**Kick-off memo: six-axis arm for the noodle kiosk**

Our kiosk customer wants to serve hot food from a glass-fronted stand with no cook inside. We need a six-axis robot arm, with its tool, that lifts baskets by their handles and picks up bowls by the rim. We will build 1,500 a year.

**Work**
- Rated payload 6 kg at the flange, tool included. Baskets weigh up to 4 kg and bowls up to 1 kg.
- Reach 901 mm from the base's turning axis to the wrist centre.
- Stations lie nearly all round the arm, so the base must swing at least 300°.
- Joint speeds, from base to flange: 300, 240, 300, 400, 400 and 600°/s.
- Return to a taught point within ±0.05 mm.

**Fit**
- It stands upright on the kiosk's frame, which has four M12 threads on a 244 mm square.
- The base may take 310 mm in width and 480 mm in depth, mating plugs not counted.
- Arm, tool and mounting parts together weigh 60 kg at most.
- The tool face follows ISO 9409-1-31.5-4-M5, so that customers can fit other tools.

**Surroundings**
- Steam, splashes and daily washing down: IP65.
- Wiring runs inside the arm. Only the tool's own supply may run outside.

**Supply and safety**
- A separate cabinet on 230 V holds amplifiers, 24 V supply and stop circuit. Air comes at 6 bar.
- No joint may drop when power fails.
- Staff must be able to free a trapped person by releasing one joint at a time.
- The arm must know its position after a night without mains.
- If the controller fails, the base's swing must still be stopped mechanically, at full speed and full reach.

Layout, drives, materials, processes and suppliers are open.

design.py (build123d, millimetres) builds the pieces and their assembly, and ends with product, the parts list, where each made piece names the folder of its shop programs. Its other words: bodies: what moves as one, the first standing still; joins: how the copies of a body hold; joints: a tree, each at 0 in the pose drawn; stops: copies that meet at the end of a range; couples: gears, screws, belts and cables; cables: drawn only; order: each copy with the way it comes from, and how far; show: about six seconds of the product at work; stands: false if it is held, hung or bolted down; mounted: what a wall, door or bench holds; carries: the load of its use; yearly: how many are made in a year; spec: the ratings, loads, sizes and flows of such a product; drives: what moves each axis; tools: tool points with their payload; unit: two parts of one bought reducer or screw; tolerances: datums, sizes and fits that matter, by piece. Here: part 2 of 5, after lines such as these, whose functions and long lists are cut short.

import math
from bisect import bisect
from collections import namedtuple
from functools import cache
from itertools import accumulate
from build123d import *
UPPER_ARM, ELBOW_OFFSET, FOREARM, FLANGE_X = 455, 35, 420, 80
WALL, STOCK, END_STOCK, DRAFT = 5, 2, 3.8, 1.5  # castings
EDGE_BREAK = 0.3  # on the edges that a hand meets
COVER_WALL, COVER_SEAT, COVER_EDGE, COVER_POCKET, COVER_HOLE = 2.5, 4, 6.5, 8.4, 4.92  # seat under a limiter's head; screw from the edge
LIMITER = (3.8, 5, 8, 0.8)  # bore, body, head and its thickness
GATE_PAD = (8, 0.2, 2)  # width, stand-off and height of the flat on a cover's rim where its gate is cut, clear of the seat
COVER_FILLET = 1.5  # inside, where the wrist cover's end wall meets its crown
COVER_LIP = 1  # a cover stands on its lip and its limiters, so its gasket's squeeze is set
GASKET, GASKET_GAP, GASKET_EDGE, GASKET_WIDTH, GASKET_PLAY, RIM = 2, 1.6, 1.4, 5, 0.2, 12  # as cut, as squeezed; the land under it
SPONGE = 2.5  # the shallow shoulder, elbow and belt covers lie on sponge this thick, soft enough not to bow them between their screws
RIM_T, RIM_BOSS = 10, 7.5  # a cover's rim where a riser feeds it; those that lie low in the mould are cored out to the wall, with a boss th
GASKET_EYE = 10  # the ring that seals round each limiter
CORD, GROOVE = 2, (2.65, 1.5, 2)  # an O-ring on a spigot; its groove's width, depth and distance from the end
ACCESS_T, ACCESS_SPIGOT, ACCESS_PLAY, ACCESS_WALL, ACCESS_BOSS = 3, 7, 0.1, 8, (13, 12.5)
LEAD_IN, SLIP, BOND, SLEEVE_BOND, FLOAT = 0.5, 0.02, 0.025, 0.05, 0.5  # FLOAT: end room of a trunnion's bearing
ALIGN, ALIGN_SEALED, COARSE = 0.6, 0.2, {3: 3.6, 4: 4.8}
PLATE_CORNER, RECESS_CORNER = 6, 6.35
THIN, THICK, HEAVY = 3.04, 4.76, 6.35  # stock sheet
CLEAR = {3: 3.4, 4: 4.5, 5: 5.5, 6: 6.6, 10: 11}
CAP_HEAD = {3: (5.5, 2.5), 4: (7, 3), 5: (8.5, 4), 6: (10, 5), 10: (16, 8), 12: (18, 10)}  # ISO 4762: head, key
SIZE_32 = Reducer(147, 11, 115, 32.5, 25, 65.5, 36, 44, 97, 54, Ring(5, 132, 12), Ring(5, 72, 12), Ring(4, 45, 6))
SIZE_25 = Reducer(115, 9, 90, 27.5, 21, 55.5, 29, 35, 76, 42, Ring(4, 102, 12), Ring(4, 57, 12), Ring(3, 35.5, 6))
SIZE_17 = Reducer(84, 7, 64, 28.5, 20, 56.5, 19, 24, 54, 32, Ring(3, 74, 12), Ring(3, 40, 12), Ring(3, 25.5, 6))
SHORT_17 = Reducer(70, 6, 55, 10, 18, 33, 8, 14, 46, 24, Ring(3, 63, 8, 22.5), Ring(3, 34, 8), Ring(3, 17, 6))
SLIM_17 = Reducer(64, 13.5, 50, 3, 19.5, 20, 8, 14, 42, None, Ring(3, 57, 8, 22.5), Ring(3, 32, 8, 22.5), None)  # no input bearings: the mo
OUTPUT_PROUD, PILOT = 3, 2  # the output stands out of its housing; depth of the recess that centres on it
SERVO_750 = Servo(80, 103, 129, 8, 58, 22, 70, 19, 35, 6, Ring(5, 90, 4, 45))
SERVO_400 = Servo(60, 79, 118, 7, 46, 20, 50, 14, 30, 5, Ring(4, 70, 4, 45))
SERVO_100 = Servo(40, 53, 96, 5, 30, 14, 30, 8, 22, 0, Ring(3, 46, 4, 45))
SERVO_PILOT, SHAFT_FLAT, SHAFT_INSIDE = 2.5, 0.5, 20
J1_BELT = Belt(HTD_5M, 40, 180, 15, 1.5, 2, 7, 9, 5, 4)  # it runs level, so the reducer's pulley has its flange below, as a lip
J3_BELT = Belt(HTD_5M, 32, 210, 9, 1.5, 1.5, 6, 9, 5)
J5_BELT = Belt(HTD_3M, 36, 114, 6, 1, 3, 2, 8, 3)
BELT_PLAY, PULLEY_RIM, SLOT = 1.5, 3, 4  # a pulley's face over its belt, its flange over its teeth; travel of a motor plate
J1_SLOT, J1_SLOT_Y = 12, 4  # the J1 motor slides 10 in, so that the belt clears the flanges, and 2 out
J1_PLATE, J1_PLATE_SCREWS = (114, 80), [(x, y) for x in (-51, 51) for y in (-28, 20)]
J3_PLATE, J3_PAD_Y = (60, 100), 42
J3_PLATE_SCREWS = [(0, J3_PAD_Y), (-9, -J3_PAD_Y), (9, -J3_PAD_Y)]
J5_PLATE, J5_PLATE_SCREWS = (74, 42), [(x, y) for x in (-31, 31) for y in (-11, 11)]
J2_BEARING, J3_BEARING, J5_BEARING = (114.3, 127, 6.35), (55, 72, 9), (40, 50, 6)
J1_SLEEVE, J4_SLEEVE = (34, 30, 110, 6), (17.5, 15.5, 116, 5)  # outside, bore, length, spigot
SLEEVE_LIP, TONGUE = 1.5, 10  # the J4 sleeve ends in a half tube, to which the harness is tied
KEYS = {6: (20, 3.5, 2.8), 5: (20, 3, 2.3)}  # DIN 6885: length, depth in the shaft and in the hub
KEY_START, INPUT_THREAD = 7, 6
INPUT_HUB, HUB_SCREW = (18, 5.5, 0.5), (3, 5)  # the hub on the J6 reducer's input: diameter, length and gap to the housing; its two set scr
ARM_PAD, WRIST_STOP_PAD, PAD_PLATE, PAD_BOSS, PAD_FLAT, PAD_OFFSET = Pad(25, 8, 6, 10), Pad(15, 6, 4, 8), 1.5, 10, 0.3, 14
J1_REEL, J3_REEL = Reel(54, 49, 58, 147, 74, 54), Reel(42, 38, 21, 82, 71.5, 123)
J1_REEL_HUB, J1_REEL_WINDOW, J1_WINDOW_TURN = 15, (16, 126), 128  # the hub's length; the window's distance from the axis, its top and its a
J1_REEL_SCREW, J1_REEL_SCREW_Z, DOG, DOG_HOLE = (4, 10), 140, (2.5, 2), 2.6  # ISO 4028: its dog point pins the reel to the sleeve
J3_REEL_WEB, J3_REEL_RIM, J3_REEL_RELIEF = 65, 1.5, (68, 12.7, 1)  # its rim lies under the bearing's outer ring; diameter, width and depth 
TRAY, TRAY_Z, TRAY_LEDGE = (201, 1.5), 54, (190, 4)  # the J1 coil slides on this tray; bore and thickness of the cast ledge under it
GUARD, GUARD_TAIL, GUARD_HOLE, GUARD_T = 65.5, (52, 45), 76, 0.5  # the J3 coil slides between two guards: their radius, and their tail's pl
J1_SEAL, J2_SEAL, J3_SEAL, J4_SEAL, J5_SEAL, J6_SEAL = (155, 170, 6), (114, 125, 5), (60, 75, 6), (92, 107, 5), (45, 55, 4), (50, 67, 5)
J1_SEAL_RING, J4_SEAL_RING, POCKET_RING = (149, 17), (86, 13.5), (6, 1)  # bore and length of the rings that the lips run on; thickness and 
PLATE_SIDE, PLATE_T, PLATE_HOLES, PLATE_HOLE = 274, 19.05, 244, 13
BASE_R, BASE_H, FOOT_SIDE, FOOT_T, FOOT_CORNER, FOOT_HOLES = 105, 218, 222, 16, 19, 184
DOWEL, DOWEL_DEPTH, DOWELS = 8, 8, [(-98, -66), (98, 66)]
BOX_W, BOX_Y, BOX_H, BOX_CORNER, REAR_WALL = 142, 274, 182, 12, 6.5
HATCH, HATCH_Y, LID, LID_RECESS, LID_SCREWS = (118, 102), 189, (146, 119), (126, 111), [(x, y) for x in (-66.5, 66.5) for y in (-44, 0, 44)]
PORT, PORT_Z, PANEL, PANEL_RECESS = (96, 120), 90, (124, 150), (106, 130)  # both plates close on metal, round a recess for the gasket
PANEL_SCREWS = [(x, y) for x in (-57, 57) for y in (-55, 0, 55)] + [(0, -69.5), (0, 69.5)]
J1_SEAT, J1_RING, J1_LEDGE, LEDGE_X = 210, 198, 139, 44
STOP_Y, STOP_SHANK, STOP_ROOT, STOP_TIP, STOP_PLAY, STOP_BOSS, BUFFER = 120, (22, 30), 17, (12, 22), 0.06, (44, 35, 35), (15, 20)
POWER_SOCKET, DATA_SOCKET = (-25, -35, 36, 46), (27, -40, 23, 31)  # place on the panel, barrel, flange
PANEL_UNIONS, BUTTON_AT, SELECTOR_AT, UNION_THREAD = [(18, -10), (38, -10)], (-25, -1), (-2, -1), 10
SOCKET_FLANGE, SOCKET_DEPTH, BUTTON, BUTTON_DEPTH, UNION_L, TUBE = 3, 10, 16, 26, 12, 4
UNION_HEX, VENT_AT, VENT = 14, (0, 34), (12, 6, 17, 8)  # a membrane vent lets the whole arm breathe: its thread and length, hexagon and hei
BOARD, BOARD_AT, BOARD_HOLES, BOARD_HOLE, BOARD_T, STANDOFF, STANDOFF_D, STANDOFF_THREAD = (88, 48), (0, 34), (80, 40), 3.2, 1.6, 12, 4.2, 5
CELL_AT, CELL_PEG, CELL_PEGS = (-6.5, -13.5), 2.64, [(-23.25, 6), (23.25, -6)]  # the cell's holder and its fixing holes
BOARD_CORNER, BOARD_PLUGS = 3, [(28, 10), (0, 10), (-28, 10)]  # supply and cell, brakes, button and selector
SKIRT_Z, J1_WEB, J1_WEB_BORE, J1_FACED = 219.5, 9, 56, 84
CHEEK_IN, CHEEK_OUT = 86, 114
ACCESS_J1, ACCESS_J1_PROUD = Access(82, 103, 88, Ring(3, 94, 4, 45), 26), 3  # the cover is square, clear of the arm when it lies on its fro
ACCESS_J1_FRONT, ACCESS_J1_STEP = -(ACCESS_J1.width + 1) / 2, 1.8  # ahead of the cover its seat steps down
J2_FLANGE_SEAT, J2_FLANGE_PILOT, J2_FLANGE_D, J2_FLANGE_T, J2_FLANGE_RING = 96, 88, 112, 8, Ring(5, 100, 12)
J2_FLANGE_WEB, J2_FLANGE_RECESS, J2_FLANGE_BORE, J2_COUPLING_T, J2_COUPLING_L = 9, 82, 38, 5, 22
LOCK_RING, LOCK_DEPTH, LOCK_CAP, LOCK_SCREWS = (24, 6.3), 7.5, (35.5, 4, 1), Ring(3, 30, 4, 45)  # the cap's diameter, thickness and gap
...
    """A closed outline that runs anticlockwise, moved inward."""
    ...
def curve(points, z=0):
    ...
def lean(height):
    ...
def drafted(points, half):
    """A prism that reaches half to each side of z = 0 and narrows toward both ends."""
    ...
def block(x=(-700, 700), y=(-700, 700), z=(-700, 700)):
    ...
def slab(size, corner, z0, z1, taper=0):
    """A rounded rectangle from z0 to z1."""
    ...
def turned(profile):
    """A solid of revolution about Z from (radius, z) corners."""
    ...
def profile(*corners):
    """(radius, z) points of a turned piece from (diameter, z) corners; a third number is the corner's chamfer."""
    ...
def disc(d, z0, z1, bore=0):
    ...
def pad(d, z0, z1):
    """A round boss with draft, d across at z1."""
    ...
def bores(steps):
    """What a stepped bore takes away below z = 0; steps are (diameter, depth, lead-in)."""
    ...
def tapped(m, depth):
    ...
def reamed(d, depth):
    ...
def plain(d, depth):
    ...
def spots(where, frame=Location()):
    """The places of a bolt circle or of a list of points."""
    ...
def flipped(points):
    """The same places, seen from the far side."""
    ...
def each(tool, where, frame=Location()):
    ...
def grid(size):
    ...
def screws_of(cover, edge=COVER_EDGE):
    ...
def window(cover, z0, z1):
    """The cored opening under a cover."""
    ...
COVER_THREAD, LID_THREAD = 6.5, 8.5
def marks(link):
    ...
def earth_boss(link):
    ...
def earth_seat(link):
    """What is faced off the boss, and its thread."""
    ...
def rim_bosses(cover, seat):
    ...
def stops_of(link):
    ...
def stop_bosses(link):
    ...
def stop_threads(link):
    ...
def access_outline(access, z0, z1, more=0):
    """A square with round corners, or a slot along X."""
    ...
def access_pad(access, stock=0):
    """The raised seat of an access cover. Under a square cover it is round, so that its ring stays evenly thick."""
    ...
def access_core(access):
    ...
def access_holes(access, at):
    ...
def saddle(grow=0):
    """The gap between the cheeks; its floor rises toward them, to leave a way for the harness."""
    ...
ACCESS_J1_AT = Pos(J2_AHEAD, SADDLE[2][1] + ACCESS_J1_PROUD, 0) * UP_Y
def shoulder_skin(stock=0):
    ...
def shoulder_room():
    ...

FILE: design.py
def make_shoulder():
    web = ON_J1 * Pos(0, 0, J1_SEAT + SIZE_32.face + J1_WEB)
    seat = access_pad(ACCESS_J1) - block(x=(-ACCESS_J1.flange, ACCESS_J1_FRONT), z=(-ACCESS_J1_STEP, 1))
    with BuildPart() as shoulder:
        add(shoulder_skin())
        add(saddle() - seat.moved(ACCESS_J1_AT), mode=Mode.SUBTRACT)
        add(shoulder_room(), mode=Mode.SUBTRACT)
        add([bores(SHOULDER_BORES).moved(SKIRT_AT), disc(J1_FACED, 0, 4).moved(web)], mode=Mode.SUBTRACT)
        add(each(plain(CLEAR[5], J1_WEB + 1), SIZE_32.out, web) + access_holes(ACCESS_J1, ACCESS_J1_AT), mode=Mode.SUBTRACT)
        add([bores(SHOULDER_FAR_BORES).moved(far(CHEEK_OUT)), bores(SHOULDER_NEAR_BORES).moved(near(CHEEK_OUT))], mode=Mode.SUBTRACT)
        add(each(plain(5, J2_FLANGE_SEAT - CHEEK_IN + 1), J2_FLANGE_RING, far(J2_FLANGE_SEAT)) + earth_seat("Shoulder") + stop_threads("Shoulder") + marks("Shoulder"), mode=Mode.SUBTRACT)
        for side in (near, far):
            add(each(tapped(3, COVER_THREAD), screws_of(SHOULDER_COVER), SHOULDER_COVER_AT * side(CHEEK_OUT)), mode=Mode.SUBTRACT)
    return shoulder.part


def arm_sides(hub, near_head, far_head):
    """What lies between the upper arm's flat sides, which step out from the hub to the head."""
    half = lambda head: [(-100, hub), (SIDE_RAMP[0], hub), (SIDE_RAMP[1], head), (550, head)]
    return Solid.extrude(Face(Wire.make_polygon([(x, -120, z) for x, z in half(near_head) + [(x, -z) for x, z in half(far_head)[::-1]]])), (0, 240, 0))


def fork(grow=0):
    """The gap in which the elbow housing swings; its floor has a flat under each stop pad."""
    widths = [(r and r + grow / 2, half + grow) for r, half in FORK_WIDTHS]
    gap = (turned(widths + [(r, -half) for r, half in widths[::-1]]) & drafted(inset(FORK, -grow), 80)).moved(ON_J3)
    return gap if grow else gap + [disc(size.d + 1, 0, 2).moved(at) for size, at in stops_of("Upper arm")]


def j2_window(z0, z1):
    x, length, width = J2_NOTCH
    with BuildPart() as opening:
        with BuildSketch(Plane.XY.offset(z0)):
            RectangleRounded(J2_WINDOW, J2_WINDOW, J2_WINDOW_CORNER)
            with Locations((x, 0)):
                SlotCenterToCenter(length, width, rotation=90)
            Rectangle(-x, length + width, align=(Align.MAX, Align.CENTER))
        extrude(amount=z1 - z0)
    return opening.part


def upper_arm_skin(stock=0):
    with BuildPart() as skin:
        add(flowing(ARM_ROWS, **ARM_ENDS))
        add(arm_sides(HUB_SIDE, HEAD_SIDE + STOCK, HEAD_SIDE + STOCK), mode=Mode.INTERSECT)
        add(block(z=(-HEAD_SIDE - 2 * stock, HEAD_SIDE + 2 * stock)), mode=Mode.INTERSECT)
    return skin.part


def upper_arm_room():
    hub = 2 * ARM_ROWS[0][2] + 2
    with BuildPart() as room:
        add(flowing(ARM_ROWS, WALL, **ARM_ENDS))
        add(arm_sides(HUB_SIDE - WALL, HEAD_SIDE - RIM_T, HEAD_SIDE - WALL), mode=Mode.INTERSECT)
        add(rim_bosses(BELT_COVER, far(HEAD_SIDE)), mode=Mode.SUBTRACT)
        add([window(ELBOW_COVER, -11, 3).moved(ELBOW_COVER_AT * near(HEAD_SIDE)), window(BELT_COVER, -11, 3).moved(far(HEAD_SIDE))])
        add(fork(WALL), mode=Mode.SUBTRACT)
        add([disc(hub, -J2_SEAT, J2_RING_T - J2_SEAT), disc(SIZE_32.od + 3 * WALL, -HUB_SIDE, -J2_SEAT)], mode=Mode.SUBTRACT)  # the reducer's ring, and the wall of its pocket
        add(disc(hub, -J2_MOTOR_SEAT - WALL + 1, -J2_MOTOR_SEAT - 1), mode=Mode.SUBTRACT)  # the motor's bulkhead, with a boss for each screw
        add(each(pad(10.5, -1, -J2_BULKHEAD), SERVO_750.fixing, near(-J2_MOTOR_SEAT)), mode=Mode.SUBTRACT)
        add(slab((J2_WINDOW - 1,) * 2, J2_WINDOW_CORNER, -J2_MOTOR_SEAT - 1, STOCK - J2_MOTOR_SEAT), mode=Mode.SUBTRACT)
        add(disc(J2_SEAL[0] + 16, HUB_SIDE - J2_RING_DEPTH - WALL, HUB_SIDE), mode=Mode.SUBTRACT)  # the seal ring's seat and ledge, with a boss for each screw
        add(each(pad(10.5, -1, -J2_LEDGE_T), J2_RING_SCREWS, near(HUB_SIDE - J2_RING_DEPTH)), mode=Mode.SUBTRACT)
        add([earth_boss("Upper arm"), *stop_bosses("Upper arm")], mode=Mode.SUBTRACT)
        add(pad(SIZE_25.od, -FORK_WIDTHS[0][1], -J3_SEAT - STOCK).moved(ON_J3), mode=Mode.SUBTRACT)
        add(pad(J3_TRUNNION.flange, FORK_WIDTHS[0][1], J3_TRUNNION_SEAT + STOCK).moved(ON_J3), mode=Mode.SUBTRACT)
        add(block(x=(-80, 80), y=(-52, 62), z=(-WALL - 1, -1)).moved(J3_MOTOR_AT), mode=Mode.SUBTRACT)  # the deck of the J3 motor
        add(each(pad(9, -WALL, -J3_DECK), J3_PLATE_SCREWS, J3_MOTOR_AT), mode=Mode.SUBTRACT)
        add([slab((30, 14), 5, -1, STOCK, DRAFT).moved(J3_MOTOR_AT * Pos(0, y)) for y in (-J3_PAD_Y, J3_PAD_Y)], mode=Mode.SUBTRACT)
        add(slab((SERVO_400.frame + 4, SERVO_400.frame + 4 + SLOT), 5, -J3_DECK - 1, 0).moved(J3_MOTOR_AT))
    return room.part


def make_upper_arm():
    with BuildPart() as arm:
        add(upper_arm_skin())
        add(fork(), mode=Mode.SUBTRACT)
        add(upper_arm_room(), mode=Mode.SUBTRACT)
        add([bores(HUB_FAR_BORES).moved(far(HUB_SIDE)), bores(HEAD_FAR_BORES).moved(ON_J3 * far(HEAD_SIDE))], mode=Mode.SUBTRACT)
        add([bores(HUB_NEAR_BORES).moved(near(HUB_SIDE)), bores(HEAD_NEAR_BORES).moved(ON_J3 * near(HEAD_SIDE))], mode=Mode.SUBTRACT)
        add([block(x=(-17, 17), y=(y - 9, y + 9), z=(0, 3)).moved(J3_MOTOR_AT) for y in (-J3_PAD_Y, J3_PAD_Y)], mode=Mode.SUBTRACT)
        holes = each(plain(5, J2_RING_T + 1), SIZE_32.fixing, far(J2_SEAT)) + each(plain(5, J2_BULKHEAD + 1), SERVO_750.fixing, near(-J2_MOTOR_SEAT))
        holes += [j2_window(-J2_MOTOR_SEAT, HUB_SIDE), *each(plain(5, J2_LEDGE_T + 1), J2_RING_SCREWS, near(HUB_SIDE - J2_RING_DEPTH))]
        holes += each(plain(4, 8), SIZE_25.fixing, ON_J3 * far(J3_SEAT)) + each(plain(4, 10), J3_TRUNNION.ring, ON_J3 * near(J3_TRUNNION_SEAT))
        holes += each(plain(4, J3_DECK + 1), J3_PLATE_SCREWS, J3_MOTOR_AT) + earth_seat("Upper arm") + stop_threads("Upper arm") + marks("Upper arm")
        holes += each(tapped(3, COVER_THREAD), screws_of(ELBOW_COVER), ELBOW_COVER_AT * near(HEAD_SIDE)) + each(tapped(3, COVER_THREAD), screws_of(BELT_COVER), far(HEAD_SIDE))
        add(holes, mode=Mode.SUBTRACT)
    return arm.part


ELBOW_FRONT_AT = ON_J4 * Pos(SEAM_X, 0, 0) * AHEAD


def elbow_housing_skin(stock=0):
    with BuildPart() as skin:
        add(flowing(ELBOW_ROWS, **ELBOW_ENDS))
        add([pad(2 * ELBOW_PAD, 12 * side, (ELBOW_SIDE + STOCK) * side) for side in (-1, 1)])
        add(block(x=(-100, SEAM_X + 2 * stock)), mode=Mode.INTERSECT)
        if not stock:
            add([disc(2 * ELBOW_PAD + 4, 0, 5).moved(side(ELBOW_SIDE)) for side in (near, far)], mode=Mode.SUBTRACT)
    return skin.part


def elbow_housing_room():
    with BuildPart() as room:
        add(flowing(ELBOW_ROWS, WALL, **ELBOW_ENDS))
        add(block(x=(-100, SEAM_X - ELBOW_FRONT_BORES[2][1])), mode=Mode.INTERSECT)
        add([pad(2 * ELBOW_PAD - 8, -ELBOW_SIDE, ELBOW_FLOOR + STOCK), pad(2 * ELBOW_PAD - 8, ELBOW_SIDE, ELBOW_SIDE - ELBOW_NEAR_BORES[2][1])], mode=Mode.SUBTRACT)
    return room.part


def lead_slot():
    width, reach = LEAD_SLOT
    with BuildPart() as slot:
        with BuildSketch(Plane.XY.offset(-J4_FLANGE_SEAT)):
            SlotOverall(reach, width, rotation=90, align=(Align.MIN, Align.CENTER))
        extrude(amount=-J4_RING_T - 1)
    return slot.part.moved(ELBOW_FRONT_AT)


def make_elbow_housing():
    with BuildPart() as housing:
        add(elbow_housing_skin())
        add(elbow_housing_room(), mode=Mode.SUBTRACT)
        add([bores(ELBOW_FRONT_BORES).moved(ELBOW_FRONT_AT), bores(ELBOW_NEAR_BORES).moved(near(ELBOW_SIDE))], mode=Mode.SUBTRACT)
        add(bores(ELBOW_FAR_BORES).moved(far(ELBOW_SIDE)), mode=Mode.SUBTRACT)
        add(each(plain(CLEAR[4], J3_WEB + 1), SIZE_25.out, far(ELBOW_SIDE - PILOT)), mode=Mode.SUBTRACT)
        add(each(plain(4, J4_RING_T + 1), J4_HOUSING_RING, ELBOW_FRONT_AT * Pos(0, 0, -J4_FLANGE_SEAT)) + [lead_slot()], mode=Mode.SUBTRACT)
        add([plain(EARTH_M, J3_WEB).moved(EARTHS["Elbow housing"]), *marks("Elbow housing")], mode=Mode.SUBTRACT)
    return housing.part


FORE_REAR_AT = Pos(FORE_X, 0, 0) * BACK
ACCESS_J4_AT = ON_J5 * Pos(WRIST_FORK[0][0] + ACCESS_J4_PROUD, 0, 0) * AHEAD


@cache
def forearm_form():
    """The forearm with both its covers."""
    return flowing(FORE_ROWS, **FORE_ENDS)

def wrist_fork(grow=0, stock=0):
    """The gap in which the wrist swings, less a raised seat for each stop pad and for the access cover."""
    gap = drafted(inset(WRIST_FORK, -grow), FORE_GAP + grow).moved(ON_J5)
    return gap if grow else gap - [pad(size.d + 1, -PAD_BOSS + 2, 0).moved(at) for size, at in stops_of("Forearm")] - access_pad(ACCESS_J4, stock).moved(ACCESS_J4_AT)


def forearm_skin(stock=0):
    step = [(COVER_X + stock, FORE_SIDE + stock), (500, FORE_SIDE + stock), (500, 90), (COVER_X + stock / 2, 90)]
    with BuildPart() as skin:
        add(forearm_form())
        add(drafted([(AIR_X + AIR_PAD[x > 0], y - AIR_Y - STOCK + 15) for x, y in grid(30)], AIR_PAD[2] / 2))
        add(block(x=(FORE_X - 2 * stock, 500), y=(-AIR_Y - 2 * stock, 100)), mode=Mode.INTERSECT)
        add([Solid.extrude(Face(Wire.make_polygon([(x, -80, z * side) for x, z in step])), (0, 160, 0)) for side in (-1, 1)], mode=Mode.SUBTRACT)
    return skin.part


def forearm_room():
    web, (rib_x, rib_width, rib_face), (hollow, radius) = FORE_X + FORE_REAR_BORES[2][1], FORE_RIB, PAD_RIB
    with BuildPart() as room:
        add(flowing(FORE_ROWS, WALL, **FORE_ENDS))
        add(block(x=(web - STOCK - 1, 400)), mode=Mode.INTERSECT)
        add(wrist_fork(FORK_FLOOR), mode=Mode.SUBTRACT)
        add(slab((rib_width, 20), 3, -80, 80).moved(Pos(rib_x, rib_face + 10)), mode=Mode.SUBTRACT)
        add(disc(2 * radius + 40, -rib_width / 2, rib_width / 2, 2 * radius).moved(Pos(rib_x, radius - hollow) * AHEAD), mode=Mode.SUBTRACT)
        add([block(x=(COVER_X - WALL - 1, 500), z=z) for z in ((-90, -FORE_GAP), (FORE_GAP, 90))], mode=Mode.SUBTRACT)
        add(pad(J4_FACED - 1, 0, web - FORE_X).moved(Pos(FORE_X, 0, 0) * AHEAD), mode=Mode.SUBTRACT)
        add(slab(FORE_WINDOW[::-1], 6, -2 * FORE_SIDE - 3, 3).moved(J5_MOTOR_AT))
        add(access_core(ACCESS_J4).moved(ACCESS_J4_AT))
    return room.part


def make_forearm():
    web = Pos(FORE_X + FORE_REAR_BORES[1][1] + J4_WEB, 0, 0) * AHEAD
    with BuildPart() as forearm:
        add(forearm_skin())
        add(wrist_fork(), mode=Mode.SUBTRACT)
        add(forearm_room(), mode=Mode.SUBTRACT)
        add([bores(FORE_FAR_BORES).moved(ON_J5 * far(FORE_SIDE)), bores(FORE_NEAR_BORES).moved(ON_J5 * near(FORE_SIDE))], mode=Mode.SUBTRACT)
        add([bores(FORE_REAR_BORES).moved(FORE_REAR_AT), disc(J4_FACED, 0, 4).moved(web), slab(*ACCESS_J4_FACED, 0, WALL).moved(ACCESS_J4_AT)], mode=Mode.SUBTRACT)
        holes = each(plain(CLEAR[3], J4_WEB + 1), SIZE_17.out, web) + each(plain(UNION_THREAD, 14), UNIONS, AIR_AT) + each(tapped(4, HOSE_THREAD), HOSE_SCREWS, AIR_AT) + access_holes(ACCESS_J4, ACCESS_J4_AT)
        holes += each(plain(3, J5_SEAT - FORE_GAP + 1), SHORT_17.fixing, ON_J5 * far(J5_SEAT)) + [tapped(EARTH_M, EARTH_THREAD).moved(EARTHS["Forearm"])]
        holes += each(tapped(3, J5_TRUNNION_THREAD), J5_TRUNNION.ring, ON_J5 * near(FORE_SIDE)) + each(tapped(3, COVER_THREAD), J5_PLATE_SCREWS, J5_MOTOR_AT)
        holes += [hole for side in (near, far) for hole in each(tapped(3, COVER_THREAD), WRIST_SCREWS, side(FORE_SIDE))] + stop_threads("Forearm") + marks("Forearm")
        add(holes, mode=Mode.SUBTRACT)
    return forearm.part


WRIST_FRONT_AT = Pos(WRIST_NOSE, 0, 0) * AHEAD


def bullet(wall, front):
    """The wrist's barrel with its domed tail, about X."""
    tail, r = wall - WRIST_TAIL, WRIST_R - wall
    with BuildPart() as part:
        with BuildSketch():
            Polygon((tail, 0), (front, 0), (front, r), (tail, r), align=None)
            fillet(vertices().sort_by_distance((tail, r, 0))[0], WRIST_DOME - wall)
        revolve(axis=Axis.X)
    return part.part


def wrist_body_skin(stock=0):
    with BuildPart() as skin:
        add(bullet(0, WRIST_NOSE + 2 * stock))
        add([pad(2 * WRIST_PAD, -10, -WRIST_SIDE - STOCK), pad(2 * WRIST_PAD, 10, WRIST_NEAR + STOCK)])
        if not stock:
            add([disc(2 * WRIST_PAD + 4, 0, 5).moved(at) for at in (near(WRIST_NEAR), far(WRIST_SIDE))], mode=Mode.SUBTRACT)
    return skin.part


def wrist_body_room():
    inner, ring = WRIST_SIDE - PILOT - J5_WEB - STOCK, J6_SEAT - J6_ADAPTER_T - J6_RING_T
    with BuildPart() as room:
        add(bullet(WALL - 1, ring))
        add([pad(2 * WRIST_PAD - 8, -WRIST_SIDE, -inner), pad(2 * WRIST_PAD - 6, WRIST_SIDE, WRIST_NEAR - WRIST_NEAR_BORES[2][1])], mode=Mode.SUBTRACT)
        add(slab((J6_WINDOW, J6_WINDOW), 7, ring - 1, ring + J6_RING_T + STOCK + 1).moved(AHEAD))
        add(slab(J6_NOTCH[::-1], 3, ring - 1, ring + J6_RING_T + STOCK + 1).moved(AHEAD * Pos(-J6_NOTCH[1] / 2, 0)))
    return room.part


def make_wrist_body():
    across, x, z, height = LEAD_RELIEF
    with BuildPart() as wrist:
        add(wrist_body_skin())
        add(wrist_body_room(), mode=Mode.SUBTRACT)
        add([bores(WRIST_FRONT_BORES).moved(WRIST_FRONT_AT), bores(WRIST_NEAR_BORES).moved(near(WRIST_NEAR))], mode=Mode.SUBTRACT)
        add([bores(WRIST_FAR_BORES).moved(far(WRIST_SIDE)), plain(EARTH_M, J5_WEB).moved(EARTHS["Wrist body"])], mode=Mode.SUBTRACT)
        add(disc(across, 0, height).moved(Pos(x, 0, z)), mode=Mode.SUBTRACT)
        add(each(plain(CLEAR[3], J5_WEB + 1), SHORT_17.out, far(WRIST_SIDE - PILOT)), mode=Mode.SUBTRACT)
        add(each(plain(3, J6_RING_T + 1), SLIM_17.fixing, Pos(J6_SEAT - J6_ADAPTER_T, 0, 0) * AHEAD) + marks("Wrist body"), mode=Mode.SUBTRACT)
    return wrist.part


# ================================================================ moulded covers: the rim lies on z = 0
def dome(cover, wall=0):
    """A cover's outside, or with wall the room in it."""
    rows = []
    for turn in map(math.radians, range(0, 91, 6)):
        z = (cover.height - wall + bool(wall)) * math.sin(turn) - bool(wall)
        rows.append(curve(inset(cover.outline, wall + 2 * lean(z) + (cover.reach - wall) * (1 - math.cos(turn))), z))
    return Solid.make_loft(rows)


def cover_room(room, rebate, screws, outward):
    """The room less a boss at each screw, each tied to the wall, and the gasket's rebate."""
    with BuildPart() as part:
        add(room)
        add([slab((20, COVER_POCKET + 3.6), 5.9, -2, 28, -0.7).moved(Pos(x, y) * Rot(0, 0, turn) * Pos(4, 0)) for (x, y), turn in zip(screws, outward)], mode=Mode.SUBTRACT)
        add(rebate)
    return part.part


def cover_pockets(screws):
    r, hole = COVER_POCKET / 2, COVER_HOLE / 2
    return each(turned([(0, GASKET_GAP), (hole, GASKET_GAP), (hole, COVER_SEAT), (r, COVER_SEAT), (r + 0.4, 30), (0, 30)]), screws)


def with_gate_pad(outside):
    rim = outside.faces().filter_by(Axis.Z).sort_by(Axis.Z)[0].outer_wire()
    (x, y, _), (width, proud, height) = max((rim @ (k / 200) for k in range(200)), key=lambda p: p.Y), GATE_PAD
    return outside + block((x - width / 2, x + width / 2), (y - COVER_LIP, y + proud), (0, height))


@cache
def cover_shapes(cover):
    """Outside, room and screw pockets."""
    screws = screws_of(cover)
    outward = [math.degrees(math.atan2(v - y, u - x)) for (u, v), (x, y) in zip(screws_of(cover, 0), screws)]
    rebate = Solid.make_loft([curve(inset(cover.outline, COVER_LIP + z / 8), z) for z in (-1, GASKET_GAP)], ruled=True)
    return with_gate_pad(dome(cover)), cover_room(dome(cover, COVER_WALL), rebate, screws, outward), cover_pockets(screws)


@cache
def wrist_cover_shapes():
    start, down = COVER_X + 0.5, Pos(0, 0, -FORE_SIDE)
    keep = lambda x, z: Solid.extrude(Face(Wire.make_polygon([(x, -80, z), (500, -80, z), (500, -80, 40), (x + lean(40), -80, 40)])), (0, 160, 0))
    outside = forearm_form().moved(down) & keep(start, 0)
    room, rebate = (flowing(FORE_ROWS, wall, **FORE_ENDS).moved(down) & keep(start + wall, -1) for wall in (COVER_WALL, COVER_LIP))
    end_wall = room.faces().filter_by(GeomType.PLANE).sort_by(Axis.X)[0]
    room = room.solid().fillet(COVER_FILLET, end_wall.edges().filter_by(GeomType.LINE, reverse=True))
    outward = [math.degrees(math.atan2(y, max(x - FOREARM, 0))) for x, y in WRIST_SCREWS]
    return with_gate_pad(outside), cover_room(room, rebate & block(z=(-2, GASKET_GAP)), WRIST_SCREWS, outward), cover_pockets(WRIST_SCREWS)


def shell(outside, room, pockets):
    with BuildPart() as cover:
        add(outside)
        add(room, mode=Mode.SUBTRACT)
        add(pockets, mode=Mode.SUBTRACT)
    return cover.part


@cache
def make_shoulder_cover():
    return shell(*cover_shapes(SHOULDER_COVER))


def make_elbow_cover():
    return shell(*cover_shapes(ELBOW_COVER))


def make_belt_cover():
    return shell(*cover_shapes(BELT_COVER))


@cache
def make_wrist_cover():
    return shell(*wrist_cover_shapes())


# ================================================================ gaskets, as cut from silicone of 40 Shore A or from silicone sponge
def gasket(outside, inside, screws, thick=GASKET):
    with BuildPart() as part:
        with BuildSketch():
            add(Face(outside, [inside]))
            with Locations(*screws):
                Circle(GASKET_EYE / 2)
            add(Face(outside), mode=Mode.INTERSECT)
            with Locations(*screws):
                Circle(LIMITER[1] / 2 + GASKET_PLAY, mode=Mode.SUBTRACT)
        extrude(amount=thick)
    return part.part


def cover_gasket(cover):
    return gasket(*(curve(inset(cover.outline, by)) for by in (GASKET_EDGE, GASKET_EDGE + GASKET_WIDTH)), screws_of(cover), SPONGE)


@cache
def make_shoulder_gasket():
    return cover_gasket(SHOULDER_COVER)


def make_elbow_gasket():
    return cover_gasket(ELBOW_COVER)


def make_belt_gasket():
    return cover_gasket(BELT_COVER)


@cache
def make_wrist_gasket():
    rim = [(x, -y) for x, y in WRIST_HALF[:0:-1]] + list(WRIST_HALF)
    edge = lambda points: Wire([Edge.make_spline([Vector(*p) for p in points]), Edge.make_line(points[-1], points[0])])
    return gasket(edge(rim), edge(inset(rim, GASKET_WIDTH)), WRIST_SCREWS)


def plate_gasket(recess, opening):
    with BuildPart() as part:
        with BuildSketch():
            RectangleRounded(recess[0] - 2 * GASKET_PLAY, recess[1] - 2 * GASKET_PLAY, RECESS_CORNER)
            RectangleRounded(*opening, PLATE_CORNER, mode=Mode.SUBTRACT)
        extrude(amount=GASKET)
    return part.part


def make_lid_gasket():
    return plate_gasket(LID_RECESS, HATCH)


def make_connector_gasket():
    return plate_gasket(PANEL_RECESS, PORT)


def make_j2_pocket_ring():  # it lies on the heads of the reducer's screws and keeps the wet off them
    thick, over = POCKET_RING
    with BuildPart() as ring:
        with BuildSketch():
            Circle((HUB_FAR_BORES[0][0] + over) / 2)
            Circle((SIZE_32.body - over) / 2, mode=Mode.SUBTRACT)
        extrude(amount=thick)
    return ring.part


# ================================================================ plates
def places(where):
    return [tuple(at.position)[:2] for at in spots(where)]


def plate(size, corner, thick, holes, slots=(), travel=SLOT):
    """A rounded rectangle with holes (diameter, places) and slots along Y for tensioning a belt."""
    with BuildPart() as part:
        with BuildSketch():
            RectangleRounded(*size, corner)
            for d, where in holes:
                with Locations(*places(where)):
                    Circle(d / 2, mode=Mode.SUBTRACT)
            for d, where in slots:
                with Locations(*places(where)):
                    SlotCenterToCenter(travel, d, rotation=90, mode=Mode.SUBTRACT)
        extrude(amount=thick)
    return part.part


def make_mounting_plate():
    with BuildPart() as part:
        add(plate((PLATE_SIDE, PLATE_SIDE), PLATE_CORNER, PLATE_T, [(PLATE_HOLE, grid(PLATE_HOLES)), (10, grid(FOOT_HOLES))]))
        add(each(plain(DOWEL, DOWEL_DEPTH + 2), DOWELS, near(PLATE_T)), mode=Mode.SUBTRACT)
    return part.part


def make_j1_cable_tray():
    """It is curled to pass the reducer's bore, and springs flat on its ledge."""
    with BuildPart() as tray:
        with BuildSketch():
            Circle(TRAY[0] / 2)
        extrude(amount=TRAY[1])
    return tray.part


@cache
def make_j3_cable_guard():
    """The coil opens toward its tail, along -X."""
    tail, radius = GUARD_TAIL
    side = Vector(0, 1).rotate(Axis.Z, math.degrees(math.asin((GUARD - radius) / tail)))
    wide, narrow = side * GUARD, side * radius - (tail, 0)
    with BuildPart() as guard:
        with BuildSketch():
            with BuildLine():
                ThreePointArc((wide.X, -wide.Y), (GUARD, 0), wide)
                ThreePointArc(narrow, (-tail - radius, 0), (narrow.X, -narrow.Y))
                mirror(Line(wide, narrow), Plane.XZ)
            make_face()
            Circle(GUARD_HOLE / 2, mode=Mode.SUBTRACT)
        extrude(amount=GUARD_T)
    return guard.part


def make_motor_lid():
    return plate(LID, PLATE_CORNER, THICK, [(CLEAR[4], LID_SCREWS)])


def socket_screws(socket):
    return [(socket[0] + x, socket[1] + y) for x, y in grid(socket[3] - 8)]


BOARD_SCREWS = [(BOARD_AT[0] + x, BOARD_AT[1] + y) for x, y in grid(BOARD_HOLES)]


def make_connector_plate():
    sockets = [hole for s in (POWER_SOCKET, DATA_SOCKET) for hole in ((s[2] + 0.5, [s[:2]]), (3, socket_screws(s)))]
    return plate(PANEL, PLATE_CORNER, THIN, [(CLEAR[4], PANEL_SCREWS), (UNION_THREAD + 0.3, PANEL_UNIONS), (BUTTON + 0.3, [BUTTON_AT, SELECTOR_AT]), (STANDOFF_D, BOARD_SCREWS),
                                             (EARTH_M, [EARTH_STUD_AT]), (VENT[0], [VENT_AT]), *sockets])


def motor_plate(size, corner, thick, servo, screws, m, travel=SLOT):
    return plate(size, corner, thick, [(servo.pilot + 0.2, [(0, 0)]), (servo.fixing.m, servo.fixing)], [(CLEAR[m], screws)], travel)


def make_j1_motor_plate():
    return motor_plate(J1_PLATE, 5, HEAVY, SERVO_750, [(x, y + J1_SLOT_Y) for x, y in J1_PLATE_SCREWS], 5, J1_SLOT)


def make_j3_motor_plate():
    return motor_plate(J3_PLATE, 22, THICK, SERVO_400, J3_PLATE_SCREWS, 4)


def make_j5_motor_plate():
    return motor_plate(J5_PLATE, 5, THIN, SERVO_100, J5_PLATE_SCREWS, 3)


def make_hose_bracket():
    length, width, height = HOSE_BRACKET
    back = HOSE_X - AIR_X
    with BuildPart() as bracket:
        with BuildSketch(Plane.XZ):
            Polygon((back - length, 0), (back, 0), (back, height), (back - BRACKET_T, height), (back - BRACKET_T, BRACKET_T), (back - length, BRACKET_T), align=None)
            for corner, radius in (((back, 0), 2 * BRACKET_T), ((back - BRACKET_T, BRACKET_T), BRACKET_T)):
                fillet(vertices().sort_by_distance((*corner, 0))[0], radius)
        extrude(amount=width / 2, both=True)
        fillet(edges().filter_by(Axis.Z).group_by(Axis.X)[0] + edges().filter_by(Axis.X).group_by(Axis.Z)[-1], PLATE_CORNER)
        with Locations(*[(x, y, BRACKET_T) for x, y in HOSE_SCREWS]):
            Hole(CLEAR[4] / 2)
        with Locations(Pos(back, 0, HOSE_HEIGHT) * AHEAD):
            Hole(GROMMET[0] / 2, BRACKET_T)
    return bracket.part


@cache
def make_side_plate():
    x0, x1, y0, y1 = SIDE_PLATE
    with BuildPart() as part:
        with BuildSketch():
            with Locations(((x0 + x1) / 2, (y0 + y1) / 2)):
                RectangleRounded(x1 - x0, y1 - y0, 2)
            with Locations(*BRACKET_SCREWS, *GRIPPER_SCREWS):
                Circle(CLEAR[4] / 2, mode=Mode.SUBTRACT)
        extrude(amount=SIDE_PLATE_T)
    return part.part


@cache
def make_finger():
    with BuildPart() as finger:
        with BuildSketch():
            Polygon((-FINGER_ROOT / 2, 0), (FINGER_ROOT / 2, 0), (FINGER_TIP / 2, FINGER_L), (-FINGER_TIP / 2, FINGER_L), align=None)
            fillet(vertices(), 2)
            with Locations(*[(x, FINGER_SCREW_Y) for x in FINGER_SCREWS]):
                Circle(4 / 2, mode=Mode.SUBTRACT)
            with Locations((0, FINGER_L - FINGER_EYE[1])):
                Circle(FINGER_EYE[0] / 2, mode=Mode.SUBTRACT)
            with Locations(*FINGER_HOLES):
                Circle(FINGER_HOLE / 2, mode=Mode.SUBTRACT)
        extrude(amount=FINGER_T)
    return finger.part


# ================================================================ turned pieces: each has a profile about Z, and holes along Z
def lathed(outline, holes=()):
    """holes: (diameter, bolt circle or places), right through."""
    with BuildPart() as part:
        with BuildSketch(Plane.XZ):
            Polygon(*outline, align=None)
        revolve(axis=Axis.Z)
        for d, where in holes:
            with Locations(*[(x, y, max(z for _, z in outline)) for x, y in places(where)]):
                Hole(d / 2)
    return part.part


def sleeve_profile(sleeve, hole, tongue=0):
    """z = 0 on the web. The sleeve keeps the harness off the fast input shaft round it."""
    d, bore, length, thick = sleeve
    lip, spigot, top = hole + 2 * SLEEVE_LIP, hole - SLEEVE_BOND, SLEEVE_LIP + tongue
    mouth = [(bore, top, LEAD_IN), (d, top), (d, SLEEVE_LIP)] if tongue else [(bore, top, 1)]
    return profile(*mouth, (lip, SLEEVE_LIP), (lip, 0), (spigot, 0), (spigot, -thick, LEAD_IN), (d, -thick), (d, -length), (bore, -length, 0.4 * (d - bore) / 2))


def make_j1_cable_sleeve():
    with BuildPart() as sleeve:
        add(lathed(sleeve_profile(J1_SLEEVE, J1_WEB_BORE)))
        add(plain(DOG_HOLE, 2 * DOG[1]).moved(J1_SLEEVE_HOLE_AT), mode=Mode.SUBTRACT)
    return sleeve.part


def j1_reel_profile():
    """z from the base's mounting face. Its hub slips over the sleeve's end."""
    od, bore, start, end, *_ = J1_REEL
    socket, land, floor, hub = J1_SLEEVE[0] + SLEEVE_BOND, J1_SLEEVE[1], J1_SLEEVE_Z - J1_SLEEVE[2], end - J1_REEL_HUB
    return profile((socket, end, 1), (od, end, LEAD_IN), (od, start, 1), (bore, start, LEAD_IN), (bore, hub), (land, hub, 1), (land, floor), (socket, floor))


def make_j1_reel():
    """The harness leaves its tie through the window, and rises inside."""
    with BuildPart() as reel:
        add(lathed(j1_reel_profile()))
        add(block(x=(J1_REEL_WINDOW[0], J1_REEL.od), z=(J1_REEL.start, J1_REEL_WINDOW[1])), mode=Mode.SUBTRACT)
        add(plain(J1_REEL_SCREW[0], J1_REEL_THREAD + 1).moved(J1_REEL_HOLE_AT), mode=Mode.SUBTRACT)
    return reel.part


def j3_reel_profile():
    """z from the elbow's middle. Its tube reaches through the trunnion, and the harness dives into its mouth."""
    (od, bore, start, end, *_), rim, seat = J3_REEL, J3_BEARING[1], J3_BEARING_Z - J3_REEL_RIM
    return profile((bore, end, LEAD_IN), (od, end, LEAD_IN), (od, J3_BEARING_Z), (rim, J3_BEARING_Z), (rim, seat, EDGE_BREAK), (J3_REEL_WEB, seat), (J3_REEL_WEB, start, EDGE_BREAK), (bore, start, 1))


def make_j3_reel():
    outside, width, depth = J3_REEL_RELIEF
    with BuildPart() as reel:
        add(lathed(j3_reel_profile()))
        add(disc(outside, J3_BEARING_Z - depth, J3_BEARING_Z, outside - 2 * width), mode=Mode.SUBTRACT)
    return reel.part


def make_j4_cable_sleeve():
    with BuildPart() as sleeve:
        add(lathed(sleeve_profile(J4_SLEEVE, J4_WEB_BORE, TONGUE)))
        add(block(x=(-J4_SLEEVE[0], 0), z=(SLEEVE_LIP + 1, SLEEVE_LIP + TONGUE)), mode=Mode.SUBTRACT)
    return sleeve.part


def seal_ring_profile(seal, ring):
    """It is bonded in its seat on z = 0, outside the reducer's screws."""
    bore, length = ring
    return profile((bore, 0), (seal[0], 0, LEAD_IN), (seal[0], length, 1), (bore, length, 0.3))


def make_j1_seal_ring():
    return lathed(seal_ring_profile(J1_SEAL, J1_SEAL_RING))


def make_j4_seal_ring():
    return lathed(seal_ring_profile(J4_SEAL, J4_SEAL_RING))


def cord_groove(d, end):
    """An O-ring's groove in a spigot that ends below at this z."""
    width, depth, land = GROOVE
    return disc(d + 1, end + land, end + land + width, round(d) - 2 * depth)


def cord_at(end):
    return near(end + GROOVE[2] + GROOVE[0] / 2)


def access_profile(access):
    """z = 0 on its seat."""
    spigot, blank = access.bore - ACCESS_PLAY, access.flange + 2
    return profile((0, ACCESS_T), (blank, ACCESS_T, LEAD_IN), (blank, 0), (spigot, 0), (spigot, -ACCESS_SPIGOT, LEAD_IN), (spigot - 2 * WALL, -ACCESS_SPIGOT), (spigot - 2 * WALL, 0), (0, 0))


def access_cover(access):
    with BuildPart() as cover:
        add(lathed(access_profile(access), [(CLEAR[3], access.screws)]))
        add(cord_groove(access.bore, -ACCESS_SPIGOT), mode=Mode.SUBTRACT)
        add(access_outline(access, -ACCESS_SPIGOT, ACCESS_T), mode=Mode.INTERSECT)
    return cover.part


def make_j1_access_cover():
    return access_cover(ACCESS_J1)


def make_j4_access_cover():  # its flats pass between the stop pads
    return access_cover(ACCESS_J4)


def stop_pin_profile():
    """z = 0 under the motor lid. The taper spreads the bend over its lower two thirds."""
    (socket, depth), (tip, length), neck = STOP_SHANK, STOP_TIP, BASE_H - BOX_H
    shank = socket - STOP_PLAY
    return profile((0, neck + length), (tip, neck + length, 1), (tip, neck), (STOP_ROOT, 1), (STOP_ROOT + 2, -0.2), (shank, -0.2), (shank, -depth, 0.3), (0, -depth))


def make_j1_stop_pin():
    return lathed(stop_pin_profile())


def pitch_radius(belt):
    return belt.teeth * belt.tooth.pitch / (2 * math.pi)


def tip_radius(belt):
    return pitch_radius(belt) - belt.tooth.land


def belt_middle(belt):
    """From the end of the reducer's input to the middle of the belt."""
    return belt.flange - belt.sunk + (belt.width + BELT_PLAY) / 2


def grooves(belt, z0, z1):
    """Round-bottomed tooth gaps, half a pitch off the X axis."""
    tooth = belt.tooth
    with BuildPart() as gaps:
        with BuildSketch(Plane.XY.offset(z0)):
            with PolarLocations(tip_radius(belt) - tooth.depth + tooth.groove, belt.teeth, 180 / belt.teeth):
                SlotOverall(2 * tooth.groove, tooth.groove)
        extrude(amount=z1 - z0)
    return gaps.part


def pulley_profile(belt, reducer):
    tip, rim, start = 2 * tip_radius(belt), 2 * tip_radius(belt) + 2 * PULLEY_RIM, belt.flange - belt.sunk
    end, recess, bore, seat = start + belt.width + BELT_PLAY, reducer.drive.pcd + CAP_HEAD[reducer.drive.m][0] + 0.5, reducer.bore + 1, reducer.stub + SLIP
    outside = [(recess, end + belt.lip), (rim, end + belt.lip), (rim, end), (tip, end), (tip, -belt.sunk)] if belt.lip else [(recess, end), (tip, end), (tip, start), (rim, start), (rim, -belt.sunk)]
    return profile(*outside, (seat, -belt.sunk, 0.3), (seat, 0), (bore, 0), (bore, belt.web), (recess, belt.web))

def toothed(belt):
    """Where the teeth of a reducer's pulley start and end."""
    start = belt.flange - belt.sunk
    return -belt.sunk if belt.lip else start, start + belt.width + BELT_PLAY


def reducer_pulley(belt, reducer):
    with BuildPart() as pulley:
        add(lathed(pulley_profile(belt, reducer), [(CLEAR[reducer.drive.m], reducer.drive)]))
        add(grooves(belt, *toothed(belt)), mode=Mode.SUBTRACT)
    return pulley.part


def make_j1_pulley():
    return reducer_pulley(J1_BELT, SIZE_32)


def make_j3_pulley():
    return reducer_pulley(J3_BELT, SIZE_25)


def make_j5_pulley():
    return reducer_pulley(J5_BELT, SHORT_17)


def j2_flange_profile():
    """z = 0 on the far cheek's seat; the spigot centres in the reducer's output."""
    face, pilot, spigot, clear = J2_SEAT + SIZE_32.face - J2_FLANGE_SEAT, J2_FLANGE_PILOT - SLIP, SIZE_32.shaft + 5 - SLIP, SIZE_32.shaft + 1.5
    return profile((J2_FLANGE_RECESS, J2_FLANGE_T), (J2_FLANGE_D, J2_FLANGE_T, LEAD_IN), (J2_FLANGE_D, 0), (pilot, 0), (pilot, face, LEAD_IN), (spigot, face), (spigot, face - 1.5, 0.3),
                   (clear, face - 1.5), (clear, face + 2), (J2_FLANGE_BORE, face + 2), (J2_FLANGE_BORE, face + J2_FLANGE_WEB), (J2_FLANGE_RECESS, face + J2_FLANGE_WEB))


def make_j2_output_flange():
    return lathed(j2_flange_profile(), [(CLEAR[5], SIZE_32.out), (CLEAR[5], J2_FLANGE_RING)])


def j2_coupling_profile():
    bore, spigot, seat = SERVO_750.shaft + SLIP, SIZE_32.bore - SLIP, LOCK_RING[0] + SLIP
    return profile((bore, J2_COUPLING_T, LEAD_IN), (SIZE_32.stub, J2_COUPLING_T), (SIZE_32.stub, 0), (spigot, 0), (spigot, -J2_COUPLING_L, LEAD_IN),
                   (seat, -J2_COUPLING_L, 0.3), (seat, LOCK_DEPTH - J2_COUPLING_L), (bore, LOCK_DEPTH - J2_COUPLING_L))


def keyway(servo):
    """A hub's keyway, along +X."""
    return block(x=(0, servo.shaft / 2 + KEYS[servo.key][2]), y=(-servo.key / 2, servo.key / 2), z=(-50, 50))


def make_j2_coupling():
    with BuildPart() as coupling:
        add(lathed(j2_coupling_profile(), [(CLEAR[4], SIZE_32.drive)]))
        add([keyway(SERVO_750), *each(tapped(3, INPUT_THREAD), LOCK_SCREWS, far(J2_COUPLING_L))], mode=Mode.SUBTRACT)
    return coupling.part


def j2_cap_profile():
    """z = 0 on the locking ring."""
    (d, thick, gap), bore, nose = LOCK_CAP, SERVO_750.shaft + 0.4, LOCK_RING[0] - 0.2
    length = LOCK_DEPTH - LOCK_RING[1] + gap
    return profile((bore, length + thick, 0.3), (d, length + thick, 0.3), (d, length), (nose, length), (nose, 0, 0.3), (bore, 0))


def make_j2_clamp_cap():
    return lathed(j2_cap_profile(), [(CLEAR[3], LOCK_SCREWS)])


J2_RING_END = HUB_SIDE - J2_RING_DEPTH - J2_BEARING_SEAT - J2_BEARING[2]


def j2_seal_ring_profile():
    """z = 0 under its lip, on the bearing. It turns with the upper arm and its motor, so the harness lies still between them."""
    (bore, _, width), d = J2_BEARING, J2_SEAL[0]
    journal, foot, hole = bore - SLEEVE_BOND, J2_RING_END + J2_FOOT_T, J2_WINDOW - 2
    return profile((J2_RING_BORE, J2_LIP_T, 1), (J2_RING_LIP, J2_LIP_T), (J2_RING_LIP, 0), (journal, 0), (journal, -width), (d, -width - 1), (d, J2_RING_END, 1), (hole, J2_RING_END),
                   (hole, foot), (J2_RING_BORE, foot))


def make_j2_seal_ring():
    with BuildPart() as ring:
        add(lathed(j2_seal_ring_profile(), [(CLEAR[5], J2_RING_SCREWS), (J2_JACKS.m, J2_JACKS)]))
        add([j2_window(J2_RING_END, J2_RING_END + J2_FOOT_T), cord_groove(J2_SEAL[0], J2_RING_END)], mode=Mode.SUBTRACT)
    return ring.part


def trunnion_profile(trunnion, cheek, gap, dish=0):
    """z = 0 on the cheek's seat; the seal, and behind it the bearing, lie gap beyond the cheek. The bearing centres it, and then its screws are tightened."""
    (d, _, width), (land, od, lip), flange, thick, _, bore = trunnion
    pilot, journal, step = od + 1 - ALIGN, d - BOND, -cheek - gap - lip
    mouth = [(bore, thick - dish, 1), (GUARD_HOLE - 2 * dish, thick - dish), (GUARD_HOLE, thick)] if dish else [(bore, thick, 1)]
    return profile(*mouth, (flange, thick, LEAD_IN), (flange, 0), (pilot, 0), (pilot, -cheek, LEAD_IN), (land, -cheek), (land, step, LEAD_IN), (journal, step),
                   (journal, step - FLOAT - width, LEAD_IN), (bore, step - FLOAT - width, 1))


J3_TRUNNION_PROFILE = trunnion_profile(J3_TRUNNION, J3_TRUNNION_SEAT - FORK_WIDTHS[0][1], FORK_WIDTHS[0][1] - ELBOW_SIDE, J3_TRUNNION_DISH)
J5_TRUNNION_PROFILE = trunnion_profile(J5_TRUNNION, FORE_SIDE - FORE_GAP, FORE_GAP - WRIST_NEAR)


def make_j3_trunnion():
    with BuildPart() as trunnion:
        add(lathed(J3_TRUNNION_PROFILE, [(COARSE[4], J3_TRUNNION.ring)]))
        add(each(plain(*J3_TRUNNION_SINK), J3_TRUNNION.ring, near(J3_TRUNNION.thick)), mode=Mode.SUBTRACT)
    return trunnion.part


def make_j5_trunnion():
    return lathed(J5_TRUNNION_PROFILE, [(COARSE[3], J5_TRUNNION.ring)])


def j4_housing_profile():
    tube, stack, clear, step = J4_TUBE - SLIP, STATOR[1] + 0.05, WINDING[1] + 1.1, -SIZE_17.depth - 0.5
    return profile((SIZE_17.body, 0, LEAD_IN), (J4_FLANGE, 0, LEAD_IN), (J4_FLANGE, -J4_FLANGE_T), (tube, -J4_FLANGE_T), (tube, -J4_LENGTH, LEAD_IN), (clear, -J4_LENGTH),
                   (clear, STATOR_Z), (stack, STATOR_Z), (stack, step, LEAD_IN), (SIZE_17.body, step))


def make_j4_motor_housing():
    with BuildPart() as housing:
        add(lathed(j4_housing_profile(), [(CLEAR[4], J4_HOUSING_RING)]))
        add(each(tapped(3, J4_REDUCER_THREAD), SIZE_17.fixing) + each(tapped(3, J4_BRAKE_THREAD), J4_BRAKE_RING, far(J4_LENGTH)), mode=Mode.SUBTRACT)
        add(block(x=(-J4_TUBE, 0), y=(-J4_NOTCH[0] / 2, J4_NOTCH[0] / 2), z=(-J4_LENGTH, J4_NOTCH[1] - J4_LENGTH)), mode=Mode.SUBTRACT)  # for the winding's leads
    return housing.part


def input_end(reducer):
    return reducer.face + 1 - reducer.length


ROTOR_Z = STATOR_Z + (STATOR[2] - ROTOR[1]) / 2


def j4_shaft_profile():
    end, d, seat, collar = input_end(SIZE_17), ROTOR[0] - 0.03, SIZE_17.stub + SLIP, ROTOR_Z + ROTOR[1]
    return profile((seat, end + PILOT, 0.3), (J4_COLLAR, end + PILOT), (J4_COLLAR, collar), (d, collar), (d, J4_SHAFT_END, 0.3), (SIZE_17.bore, J4_SHAFT_END), (SIZE_17.bore, end), (seat, end))


def flats(across, z0, z1):
    return [block(y=y, z=(z0, z1)) for y in ((across / 2, 30), (-30, -across / 2))]


def make_j4_rotor_shaft():
    with BuildPart() as shaft:
        add(lathed(j4_shaft_profile(), [(CLEAR[3], SIZE_17.drive)]))
        add(flats(J4_SHAFT_FLATS, J4_SHAFT_END, -J4_LENGTH), mode=Mode.SUBTRACT)  # they carry the brake's torque
    return shaft.part


def j6_adapter_profile():
    d, floor = J6_ADAPTER_D - 0.03, -SLIM_17.depth - 0.5
    return profile((SLIM_17.body, 0, 0.3), (d, 0), (d, -J6_ADAPTER_T, LEAD_IN), (SERVO_100.pilot, -J6_ADAPTER_T, LEAD_IN), (SERVO_100.pilot, floor), (SLIM_17.body, floor))


def hub_screws(radius):
    """Places round the hub of the J6 reducer's input, looking outward: one over the shaft's flat, and one square to it."""
    return [Rot(0, 0, turn) * Pos(radius, 0, input_end(SLIM_17) - INPUT_HUB[2] - INPUT_HUB[1] / 2) * AHEAD for turn in (0, 90)]


def make_j6_motor_adapter():
    return lathed(j6_adapter_profile(), [(CLEAR[3], SLIM_17.fixing), (3, SERVO_100.fixing)])


def tool_flange_profile():
    """z = 0 on the ISO 9409-1 face."""
    back, seat, clear = -FLANGE_T - PILOT, SLIM_17.output + SLIP, SLIM_17.shaft + 1.5
    return profile((0, -ISO_DEPTH), (ISO_BORE, -ISO_DEPTH), (ISO_BORE, 0, 0.3), (ISO_BOSS, 0, 0.3), (ISO_BOSS, -FLANGE_BOSS), (J6_SEAL[0], -FLANGE_BOSS), (J6_SEAL[0], back, 1), (seat, back, 0.3),
                   (seat, -FLANGE_T), (clear, -FLANGE_T), (clear, 1.5 - FLANGE_T), (0, 1.5 - FLANGE_T))


ISO_PIN_AT, PIN_DEPTH = [(ISO_RING.pcd / 2, 0)], 5.5


def make_tool_flange():
    with BuildPart() as flange:
        add(lathed(tool_flange_profile(), [(FLANGE_HOLE, SLIM_17.out), (ISO_RING.m, ISO_RING)]))
        add(each(plain(*FLANGE_SINK), SLIM_17.out) + each(reamed(ISO_PIN, PIN_DEPTH), ISO_PIN_AT), mode=Mode.SUBTRACT)
    return flange.part


def tool_adapter_profile():
    spigot = ISO_BORE - SPIGOT_PLAY
    return profile((ADAPTER_BORE, ADAPTER_L, LEAD_IN), (ADAPTER_D, ADAPTER_L, 1), (ADAPTER_D, 0, 1), (spigot, 0), (spigot, -ADAPTER_SPIGOT, LEAD_IN), (0, -ADAPTER_SPIGOT), (0, ADAPTER_WEB),
                   (ADAPTER_BORE, ADAPTER_WEB))


def make_tool_adapter():
    with BuildPart() as adapter:
        add(lathed(tool_adapter_profile(), [(CLEAR[5], ISO_RING)]))
        add(each(tapped(5, TOOL_THREAD), ADAPTER_RING, near(ADAPTER_L)) + each(reamed(ISO_PIN, PIN_DEPTH), ISO_PIN_AT, DOWN), mode=Mode.SUBTRACT)
        add(each(reamed(ISO_PIN, PIN_DEPTH), BRACKET_PIN_AT, near(ADAPTER_L)), mode=Mode.SUBTRACT)
    return adapter.part


# ================================================================ the tool's bracket and hook: X from the adapter's face
def make_tool_bracket():
    (y0, y1), (s0, s1) = TOOL_SPAN, SHELF
    with BuildPart() as bracket:
        with BuildSketch():
            Polygon((0, y0), (TOOL_BACK, y0), (TOOL_BACK, s0), (SHELF_END, s0), (SHELF_END, s1), (TOOL_BACK, s1), (TOOL_BACK, y1), (0, y1), align=None)
            fillet([v for v in vertices() if abs(v.X - TOOL_BACK) < 0.01 and y0 < v.Y < y1], SHELF_R)
        extrude(amount=TOOL_W / 2, both=True)
        with BuildSketch(Plane.YZ):
            Circle((ADAPTER_BORE - 0.05) / 2)
        extrude(amount=-BRACKET_SPIGOT)
        chamfer(edges().group_by(Axis.X)[0], LEAD_IN)
        add(each(plain(CLEAR[5], TOOL_BACK + 1), ADAPTER_RING, Pos(TOOL_BACK, 0, 0) * AHEAD) + each(reamed(ISO_PIN, PIN_DEPTH), BRACKET_PIN_AT, BACK), mode=Mode.SUBTRACT)
        add(each(plain(CLEAR[5], s1 - s0 + 1), [(GRIP_X, z) for z in GRIP_SCREWS], Pos(0, s1, 0) * UP_Y), mode=Mode.SUBTRACT)
        add(each(tapped(4, SIDE_THREAD), BRACKET_SCREWS, near(TOOL_W / 2)) + each(tapped(4, SIDE_THREAD), flipped(BRACKET_SCREWS), far(TOOL_W / 2)), mode=Mode.SUBTRACT)
        add(tapped(HOOK_D, HOOK_DEPTH + 2).moved(Pos(SHELF_END, HOOK_Y, 0) * AHEAD), mode=Mode.SUBTRACT)
    return bracket.part


def make_basket_hook():
    """It starts along X and curls toward -Y."""
    with BuildPart() as hook:
        with BuildLine() as path:
            leg = Line((0, 0), (HOOK[0], 0))
            for (angle, radius), length in zip(HOOK[1::2], HOOK[2::2]):
                bend = JernArc(leg @ 1, leg % 1, radius, -angle)
                leg = PolarLine(bend @ 1, length, direction=bend % 1)
        with BuildSketch(Plane.YZ):
            Circle(HOOK_D / 2)
        sweep(path=path.line)
    return hook.part


# ================================================================ the board, bare
def make_service_board():
    return plate(BOARD, BOARD_CORNER, BOARD_T, [(BOARD_HOLE, grid(BOARD_HOLES)), (CELL_PEG, [(CELL_AT[0] + x, CELL_AT[1] + y) for x, y in CELL_PEGS])])


# ================================================================ bought units, to their catalogue sizes
RUNNING = 0.9  # on the diameter, twice the gap between the parts of one unit
OUTPUT_Z = 2.3


def output_thread(reducer):
    return 2 * reducer.out.m + 1


@cache
def make_reducer(r):
    """The flange seats on z = 0; the output looks up and the input down."""
    top, hole, stub = r.face - OUTPUT_PROUD, r.shaft + RUNNING, (r.stub or INPUT_HUB[0] + 2 * INPUT_HUB[2]) + RUNNING
    recess = 3.3 - r.depth if r.stub else input_end(r)
    below = [(stub, -r.depth), (stub, recess), (hole, recess)]
    outline = profile((r.output + RUNNING, top), (r.body, top, 0.3), (r.body, r.flange), (r.od, r.flange), (r.od, 0), (r.body, 0), (r.body, -r.depth, 0.3), *below,
                      (hole, OUTPUT_Z - 0.3), (r.output + RUNNING, OUTPUT_Z - 0.3))
    return lathed(outline, [(CLEAR[r.fixing.m], r.fixing)])


@cache
def make_reducer_output(r):
    seat, hole = r.shaft + 5, r.shaft + RUNNING
    with BuildPart() as output:
        add(turned(profile((seat, r.face), (r.output, r.face, 0.3), (r.output, OUTPUT_Z), (hole, OUTPUT_Z), (hole, r.face - 2), (seat, r.face - 2))))
        add(each(plain(r.out.m, output_thread(r)), r.out, near(r.face)), mode=Mode.SUBTRACT)
    return output.part


@cache
def make_reducer_input(r):
    end = input_end(r)
    with BuildPart() as shaft:
        add(disc(r.shaft, end, r.face + 1, r.bore))
        if r.stub:
            add(disc(r.stub, end, 3 - r.depth, r.bore))
            add(each(plain(r.drive.m, INPUT_THREAD), r.drive, far(-end)), mode=Mode.SUBTRACT)
        else:
            across, length, gap = INPUT_HUB
            add([disc(r.shaft, end - gap, end, r.bore), disc(across, end - gap - length, end - gap, r.bore)])
            add([plain(HUB_SCREW[0], across / 2).moved(at) for at in hub_screws(across / 2)], mode=Mode.SUBTRACT)
    return shaft.part


def servo_plug(s):
    """The middle of the keyed plug's outer face, on the encoder's cap."""
    return Vector(0, s.frame / 2, s.cap_length / 2 - s.length)


def servo_rotor(s, play=0):
    shaft, rotor, front, back = s.shaft + 2 * play, 0.45 * s.frame + 2 * play, play - SHAFT_INSIDE, -0.6 * s.length - play
    return turned(profile((0, s.reach), (shaft, s.reach, LEAD_IN), (shaft, front), (rotor, front), (rotor, back), (0, back)))
